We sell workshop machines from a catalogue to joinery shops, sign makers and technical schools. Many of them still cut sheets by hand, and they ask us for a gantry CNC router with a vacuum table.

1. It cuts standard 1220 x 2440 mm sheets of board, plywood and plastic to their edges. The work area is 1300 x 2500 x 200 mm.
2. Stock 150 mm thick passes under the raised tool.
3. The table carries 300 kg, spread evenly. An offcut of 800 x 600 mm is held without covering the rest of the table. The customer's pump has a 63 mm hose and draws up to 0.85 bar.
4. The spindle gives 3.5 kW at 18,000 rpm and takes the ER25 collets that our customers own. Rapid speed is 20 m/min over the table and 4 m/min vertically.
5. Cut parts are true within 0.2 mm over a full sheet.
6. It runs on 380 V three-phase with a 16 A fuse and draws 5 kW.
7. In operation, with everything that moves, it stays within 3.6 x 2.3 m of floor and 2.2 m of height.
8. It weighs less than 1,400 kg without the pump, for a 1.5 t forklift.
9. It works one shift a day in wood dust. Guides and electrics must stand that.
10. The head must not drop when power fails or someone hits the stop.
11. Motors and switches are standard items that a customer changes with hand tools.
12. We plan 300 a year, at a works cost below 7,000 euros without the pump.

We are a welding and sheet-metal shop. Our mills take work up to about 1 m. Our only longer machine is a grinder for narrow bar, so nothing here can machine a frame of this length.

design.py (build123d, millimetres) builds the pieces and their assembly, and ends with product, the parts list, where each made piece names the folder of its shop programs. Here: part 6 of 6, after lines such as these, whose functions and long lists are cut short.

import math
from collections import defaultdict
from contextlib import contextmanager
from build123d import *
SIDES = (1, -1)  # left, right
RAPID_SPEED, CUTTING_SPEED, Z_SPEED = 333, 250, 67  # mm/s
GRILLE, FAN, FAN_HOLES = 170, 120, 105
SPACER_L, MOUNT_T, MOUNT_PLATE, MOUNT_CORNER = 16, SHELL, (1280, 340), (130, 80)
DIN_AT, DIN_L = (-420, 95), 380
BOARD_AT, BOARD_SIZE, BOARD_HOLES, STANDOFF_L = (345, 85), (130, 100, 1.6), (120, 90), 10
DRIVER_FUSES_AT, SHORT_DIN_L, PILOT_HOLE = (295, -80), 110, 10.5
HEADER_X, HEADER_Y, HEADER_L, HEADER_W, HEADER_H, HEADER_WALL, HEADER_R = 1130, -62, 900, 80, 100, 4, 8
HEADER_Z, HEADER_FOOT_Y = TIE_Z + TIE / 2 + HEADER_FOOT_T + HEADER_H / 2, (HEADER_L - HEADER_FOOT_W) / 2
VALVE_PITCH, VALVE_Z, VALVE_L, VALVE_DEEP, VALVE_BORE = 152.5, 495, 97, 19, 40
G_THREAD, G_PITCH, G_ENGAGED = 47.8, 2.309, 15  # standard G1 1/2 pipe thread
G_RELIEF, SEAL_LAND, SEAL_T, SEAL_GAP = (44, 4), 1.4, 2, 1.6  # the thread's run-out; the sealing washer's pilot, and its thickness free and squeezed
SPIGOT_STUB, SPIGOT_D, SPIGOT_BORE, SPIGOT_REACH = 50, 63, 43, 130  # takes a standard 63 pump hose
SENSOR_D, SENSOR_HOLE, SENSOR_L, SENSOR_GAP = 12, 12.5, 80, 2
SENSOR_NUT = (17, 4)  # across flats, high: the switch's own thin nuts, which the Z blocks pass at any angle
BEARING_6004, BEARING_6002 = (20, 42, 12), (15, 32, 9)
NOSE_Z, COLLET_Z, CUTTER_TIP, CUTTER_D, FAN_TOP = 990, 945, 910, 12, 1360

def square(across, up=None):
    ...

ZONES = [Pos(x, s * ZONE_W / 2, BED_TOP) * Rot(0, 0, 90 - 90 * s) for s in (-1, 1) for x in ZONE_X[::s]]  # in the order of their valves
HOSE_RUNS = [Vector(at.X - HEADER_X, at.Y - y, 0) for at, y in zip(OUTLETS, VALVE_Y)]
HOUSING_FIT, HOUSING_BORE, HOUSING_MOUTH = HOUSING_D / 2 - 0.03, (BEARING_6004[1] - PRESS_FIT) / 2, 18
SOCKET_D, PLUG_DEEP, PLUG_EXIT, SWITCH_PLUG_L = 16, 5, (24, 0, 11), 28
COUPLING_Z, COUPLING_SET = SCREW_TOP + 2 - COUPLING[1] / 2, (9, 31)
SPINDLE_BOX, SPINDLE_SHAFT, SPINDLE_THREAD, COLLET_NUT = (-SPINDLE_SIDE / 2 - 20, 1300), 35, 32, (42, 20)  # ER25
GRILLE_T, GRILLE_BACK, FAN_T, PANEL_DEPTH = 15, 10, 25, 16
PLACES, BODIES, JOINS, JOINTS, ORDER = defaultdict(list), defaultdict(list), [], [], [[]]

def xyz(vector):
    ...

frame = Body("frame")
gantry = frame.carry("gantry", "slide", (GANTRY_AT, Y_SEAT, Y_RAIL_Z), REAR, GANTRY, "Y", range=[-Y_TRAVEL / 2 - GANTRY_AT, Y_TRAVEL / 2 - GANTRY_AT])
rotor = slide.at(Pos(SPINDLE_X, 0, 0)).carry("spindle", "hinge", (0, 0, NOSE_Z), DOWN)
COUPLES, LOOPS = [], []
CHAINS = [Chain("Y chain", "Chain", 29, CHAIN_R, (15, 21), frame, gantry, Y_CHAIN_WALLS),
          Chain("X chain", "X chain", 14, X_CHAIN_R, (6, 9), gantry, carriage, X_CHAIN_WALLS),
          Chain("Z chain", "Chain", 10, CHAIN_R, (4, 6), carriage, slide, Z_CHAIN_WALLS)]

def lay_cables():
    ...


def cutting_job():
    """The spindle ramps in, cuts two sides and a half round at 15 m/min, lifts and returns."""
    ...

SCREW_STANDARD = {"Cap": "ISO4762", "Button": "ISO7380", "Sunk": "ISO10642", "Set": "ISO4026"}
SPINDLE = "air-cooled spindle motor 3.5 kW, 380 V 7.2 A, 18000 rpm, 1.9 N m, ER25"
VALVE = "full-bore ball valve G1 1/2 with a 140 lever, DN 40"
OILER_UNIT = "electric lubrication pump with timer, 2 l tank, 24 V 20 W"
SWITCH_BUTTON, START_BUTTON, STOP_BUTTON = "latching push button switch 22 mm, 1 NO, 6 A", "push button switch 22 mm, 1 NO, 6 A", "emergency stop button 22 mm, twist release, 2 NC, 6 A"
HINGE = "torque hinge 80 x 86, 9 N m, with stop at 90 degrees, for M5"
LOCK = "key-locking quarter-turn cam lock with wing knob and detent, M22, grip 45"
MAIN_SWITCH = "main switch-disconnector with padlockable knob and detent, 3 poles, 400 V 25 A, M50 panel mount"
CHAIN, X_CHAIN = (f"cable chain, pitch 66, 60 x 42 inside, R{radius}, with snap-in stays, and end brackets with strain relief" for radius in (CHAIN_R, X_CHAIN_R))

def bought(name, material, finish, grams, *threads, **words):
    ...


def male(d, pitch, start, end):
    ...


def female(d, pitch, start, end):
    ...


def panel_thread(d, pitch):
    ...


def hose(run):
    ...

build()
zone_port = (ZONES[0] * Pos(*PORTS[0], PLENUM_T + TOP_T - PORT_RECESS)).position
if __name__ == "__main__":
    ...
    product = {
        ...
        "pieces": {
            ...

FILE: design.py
            "Coupling": bought("flexible beam coupling 40 x 40, bores 12 and 14 with keyway, 9 N m", "aluminium", "aluminium", 115, *[female(5, 0.8, (0, 20, z), (0, 7, z)) for z in COUPLING_SET]),
            "Spindle": bought(SPINDLE, "aluminium", "black paint", 7300),
            "Spindle rotor": bought(SPINDLE, "steel", "blackened steel", 2700, male(SPINDLE_THREAD, 1.5, COLLET_Z + 8, COLLET_Z + 28)),
            "Collet": bought("ER25 spring collet 12, a slit clamp", "spring steel", "bright steel", 65),
            "Collet nut": bought("ER25 collet nut M32x1.5, balanced", "steel", "blackened steel", 95, female(SPINDLE_THREAD, 1.5, (0, 0, COLLET_Z + 20), (0, 0, COLLET_Z + 4))),
            "Cutter": bought("carbide router cutter 12 x 28 x 65, two flutes", "tungsten carbide", "bright steel", 90),
            "Home switch": bought("inductive home switch M12x1, flush, NPN, 24 V, 4 mm, with M12 connector", "brass", "nickel", 45, male(SENSOR_D, 1, 0, SENSOR_L)),
            "Switch plug": bought("cable plug M12, A-coded, 3 poles", "PA6", "black plastic", 12, female(SENSOR_D, 1, (0, 0, -PLUG_DEEP), (0, 0, 0))),
            "Switch nut": bought("hex lock nut M12x1, 17 across flats, 4 high", "brass", "nickel", 4.5, female(SENSOR_D, 1, (0, 0, 0), (0, 0, SENSOR_NUT[1]))),
            "Valve body": bought(VALVE, "brass", "nickel", 930, *[female(G_THREAD, G_PITCH, (0, 0, k * VALVE_L / 2), (0, 0, k * (VALVE_L / 2 - VALVE_DEEP))) for k in SIDES]),
            "Valve lever": bought(VALVE, "steel", "zinc steel", 310),
            "Valve grip": bought(VALVE, "PVC", "#2460a8 plastic", 15),
            "Sealing washer": bought("flat sealing washer 48 x 55 x 2 for G1 1/2", "rubber NBR", "black rubber", 1.5),
            "Elbow tail": bought("swivelling elbow hose tail G1 1/2 x 40", "PP", "white plastic", 105, male(G_THREAD, G_PITCH, 0, G_ENGAGED + SEAL_GAP)),
            "Outlet tail": bought("flanged hose tail 40, for solvent cement", "PVC", "grey plastic", 50),
            "Zone hose 1": hose(HOSE_RUNS[0]),
            "Zone hose 2": hose(HOSE_RUNS[1]),
            "Zone hose 3": hose(HOSE_RUNS[2]),
            "Zone hose 4": hose(HOSE_RUNS[3]),
            "Zone hose 5": hose(HOSE_RUNS[4]),
            "Zone hose 6": hose(HOSE_RUNS[5]),
            "Hose clip": bought("worm drive hose clip 40-60", "stainless steel 304", "stainless steel", 25),
            "Oiler head": bought(OILER_UNIT, "aluminium", "black paint", 1700),
            "Oiler tank": bought(OILER_UNIT, "PC", "clear", 300),
            "Oiler cap": bought(OILER_UNIT, "PP", "#e6d214 plastic", 10),
            "Oiler gauge": bought(OILER_UNIT, "steel", "white paint", 50),
            "Oil manifold": bought("oil metering manifold, 5 outlets and a through port for 4 mm tube", "brass", "brass", 130),
            "Grille": bought("louvred filter grille 170, for a 120 fan", "ABS", "#8e9092 plastic", 190, *[female(4, 0.7, (u, v, 0), (u, v, GRILLE_BACK - 0.5)) for u, v in square(FAN_HOLES)]),
            "Cabinet fan": bought("fan 120 x 25, 24 V 4 W", "PBT-GF30", "black plastic", 160),
            "Blind grommet": bought("blind grommet for a 36 hole in 2 mm sheet", "rubber", "black rubber", 8),
            "Loom grommet": bought("open cable grommet for a 76 x 50 hole in 2 mm sheet", "rubber", "black rubber", 9),
            "Loom seal": bought("split cable entry grommet for a 76 x 50 hole in 2 mm sheet, 10 cables", "rubber", "black rubber", 15),
            "Roof seal": bought("split cable entry grommet for a 76 x 50 hole in 2 mm sheet, 5 cables", "rubber", "black rubber", 15),
            "Door gasket": bought("self-adhesive EPDM foam gasket strip 12 x 6, 3440 long", "foam", "black rubber", 35),
            "Main switch": bought(MAIN_SWITCH, "PA6", "black plastic", 160, panel_thread(50, 1.5)),
            "Main switch knob": bought(MAIN_SWITCH, "PA6", "black plastic", 30),
            "Mains inlet": bought("mains inlet socket for an angled plug, 5 poles, 400 V 32 A, M50 panel mount", "PA6", "black plastic", 140, panel_thread(50, 1.5)),
            "Control socket": bought("circular panel socket GX16, 8 poles, 5 A", "zinc", "black paint", 14, panel_thread(16, 1)),
            "Pump socket": bought("circular panel socket GX16, 4 poles, 5 A", "zinc", "black paint", 14, panel_thread(16, 1)),
            "USB socket": bought("USB-A panel socket for a 22 hole", "PA6", "#2a7fd0 plastic", 18, panel_thread(22, 1)),
            "Switch button": bought(SWITCH_BUTTON, "zinc", "#58a8dc paint", 70, panel_thread(22, 1)),
            "Switch button head": bought(SWITCH_BUTTON, "PC", "#1d5a40 plastic", 8),
            "Start button": bought(START_BUTTON, "zinc", "chrome", 70, panel_thread(22, 1)),
            "Start button head": bought(START_BUTTON, "PC", "#1ed32a plastic", 8),
            "Stop button": bought(STOP_BUTTON, "zinc", "chrome", 80, panel_thread(22, 1)),
            "Stop button head": bought(STOP_BUTTON, "PC", "#e01818 plastic", 15),
            "Panel nut M16": bought("hex lock nut M16x1, 19 across flats, 2.5 high", "brass", "nickel", 2, female(16, 1, (0, 0, 0), (0, 0, 2.5))),
            "Panel nut M22": bought("hex lock nut M22x1, 26 across flats, 2.5 high", "brass", "nickel", 4, female(22, 1, (0, 0, 0), (0, 0, 2.5))),
            "Panel nut M50": bought("hex lock nut M50x1.5, 60 across flats, 6 high", "PA6", "black plastic", 9, female(50, 1.5, (0, 0, 0), (0, 0, 6))),
            "Hinge fixed leaf": bought(HINGE, "stainless steel 304", "stainless steel", 130),
            "Hinge door leaf": bought(HINGE, "stainless steel 304", "stainless steel", 100),
            "Lock housing": bought(LOCK, "zinc", "chrome", 90, panel_thread(22, 1)),
            "Lock knob": bought(LOCK, "zinc", "black paint", 95),
            "Lock tongue": bought(LOCK, "steel", "zinc steel", 27),
            "Cabinet standoff": bought("hexagon standoff M8 x 16, male-female, 17 across flats, steel", "steel", "zinc steel", 30, male(8, 1.25, 0, -10), female(8, 1.25, (0, 0, SPACER_L), (0, 0, 3))),
            "Standoff": bought("hexagon standoff M3 x 10, male-female, 5.5 across flats, brass", "brass", "brass", 2, male(3, 0.5, 0, -6), female(3, 0.5, (0, 0, STANDOFF_L), (0, 0, STANDOFF_L - 7))),
            "Stay eye": bought("swaged eye M5 of a door stay, coated wire rope 3 x 550, 1.5 kN", "stainless steel 304", "stainless steel", 4.5),
            "Loom clamp": bought("rubber-lined cable clamp for a 39 loom, two holes for M5", "PA6", "black plastic", 22),
            "Earth lug": bought("ring terminal M5, 4 mm2, earth", "copper", "tin", 2),
            "Toothed lock washer": bought("toothed lock washer 5.3 x 10 to DIN 6798 A", "spring steel", "zinc steel", 0.4),
            "DIN rail": bought(f"top-hat DIN rail 35 x 7.5, {DIN_L} long", "steel", "zinc steel", 130),
            "Short DIN rail": bought(f"top-hat DIN rail 35 x 7.5, {SHORT_DIN_L} long", "steel", "zinc steel", 38),
            "Breaker": bought("circuit breaker D16, 3 poles, 400 V, with DIN rail clip", "PA6", "white plastic", 350),
            "Fuse holder": bought("fuse holder, 4 poles, 500 V, with 10 x 38 fuses 2 x 2 A and 2 x 4 A slow, with DIN rail clip", "PA6", "white plastic", 240),
            "Driver fuse holder": bought("fuse holder, 4 poles, 500 V, with 10 x 38 fuses 4 x 6 A slow, with DIN rail clip", "PA6", "white plastic", 240),
            "Contactor": bought("contactor 25 A, 3 poles and holding contact, coil 24 V, with DIN rail clip", "PA6", "dark grey plastic", 480),
            "Power supply": bought("power supply 380 V to 24 V 5 A 120 W, with DIN rail clip", "aluminium", "aluminium", 600),
            "Terminal strip": bought("terminal strip, 12 ways, 24 A, with DIN rail clip", "PA6", "grey plastic", 130),
            "Inverter": bought("spindle inverter 3.7 kW, 380 V, 9 A, 0 to 400 Hz, with fan", "ABS", "dark grey plastic", 2800),
            "Stepper driver": bought("two-phase stepper driver, 18 to 80 V AC, 7.2 A peak, with alarm output", "aluminium", "black paint", 600),
            "Controller": bought("four-axis DSP motion controller with gantry squaring, 24 V 10 W, with USB and pendant port", "steel", "black paint", 450),
            "Transformer": bought("toroidal transformer 380 V to 60 V, 800 VA, with thermal fuse", "steel", "dark grey plastic", 6800),
            **{f"{kind} {piece}": bought(unit, "PA6-GF30", finish, grams) for kind, unit in (("Chain", CHAIN), ("X chain", X_CHAIN))
               for piece, finish, grams in (("link", "black plastic", 85), ("stay", "#26399a plastic", 12), ("fixed end", "black plastic", 70), ("moving end", "black plastic", 65))},
            **{name: {"bought": f"{SCREW_STANDARD[name.split()[0]]} {name.split()[2]}"} for name in PLACES if " screw M" in name}},
        "bodies": dict(BODIES),
        "joins": JOINS,
        "joints": JOINTS,
        "couples": COUPLES,
        "loops": LOOPS,
        # Y has a second such motor on the right side, and each gives half of these forces
        "drives": [{"joint": "Y", "by": ["Stepper-1", "Stepper rotor-1"], "rated": 900, "peak": 2400, "speed": RAPID_SPEED},
                   {"joint": "X", "by": ["Stepper-3", "Stepper rotor-3"], "rated": 450, "peak": 1200, "speed": RAPID_SPEED},
                   {"joint": "Z", "by": ["Z stepper-1", "Z stepper rotor-1"], "rated": 1500, "peak": 4000, "speed": Z_SPEED, "brake": True},
                   {"joint": "spindle", "by": ["Spindle-1", "Spindle rotor-1"], "rated": 1.9, "peak": 2.8, "speed": 6 * 18000}],
        "tools": [{"on": "Cutter-1", "at": xyz(rotor.point(0, 0, CUTTER_TIP)), "payload_kg": 1}],
        "carries": [{"on": [f"Table plate-{k + 1}" for k in range(len(ZONES))], "newtons": 3000}],
        # 380 V three-phase, 12 A at full load: inlet, main switch, 16 A breaker, contactor; then the inverter (9 A, on 4 x 1.5 mm2) and, by 4 A fuses, the transformer (2 A).
        # Earth goes to the plate, which is bolted to the bed; cabinet and door have leads of their own, the motors and the spindle a core in their cables.
        # 60 V AC, 13 A: transformer, on 2 x 2.5 mm2, to four 6 A fuses, one for each driver (7.2 A peak) and its 2 x 0.75 mm2 lead.
        # The drivers run left Y, right Y, X and Z (6 A) on cables of 8 and 9 mm, which end in plugs, as those of the home switches and the spindle do.
        # 0 to 380 V, 7.2 A: inverter to the spindle, on the screened 10 mm cable through all three chains.
        # 24 V, 5 A: power supply, on 2 A fuses ahead of the contactor, to the terminal strip; from there fan, buttons, contactor coil and interface board.
        # The board feeds the controller, the oiler and the four home switches (4 mm cables to its inputs); its 5 V converter drives step and direction.
        # Each Y motor has step and direction of its own, the right one's reversed in the controller; at homing each stops at its own switch, which squares the gantry.
        # The alarm outputs of the four drivers lie in series; when one opens, the controller stops all axes. It feeds only while the inverter reports that it is at speed.
        # The stop button breaks the contactor's coil, which cuts inverter and drivers; the start button closes it again, and the holding contact keeps it.
        # The Z brake (a pair in the Z cable, which goes on from the driver to the board) is fed from that coil's line, so it falls with the contactor, and with any alarm.
        # The two latching buttons switch the starters of pump and dust collector through the left socket; the controller's pendant plugs into the right one.
        "cables": lay_cables(),
        "tolerances": {"Bearing housing": {"features": [{"at": [HOUSING_BORE, 0, 0], "size": [-0.008, 0.008]}]},
                       "Fixed bearing block": {"features": [{"at": [BEARING_6002[1] / 2, 0, -5], "size": "H7"}]},
                       "Floating bearing block": {"features": [{"at": [BEARING_6002[1] / 2, 0, -5], "size": "H7"}]},
                       "together": [["Upright cap", "Beam foot"]]},
        "order": ORDER[0],
        "show": cutting_job(),
        "spec": {"grams": 1200000,
                 "volts": 380, "watts": 5000,
                 "mates": [["Valve nipple-1", "G1 1/2"], ["Motor plate-1", "NEMA 34"], ["Z motor plate-1", "NEMA 34"]],
                 "flows": [{"of": "air", "bar": 0.85, "in": xyz(zone_port), "out": [HEADER_X + SPIGOT_REACH - 1.5, HEADER_Y, HEADER_Z], "open": {"valve 1": 0}, "shut": {"valve 1": 90}, "bore": 8}]}}
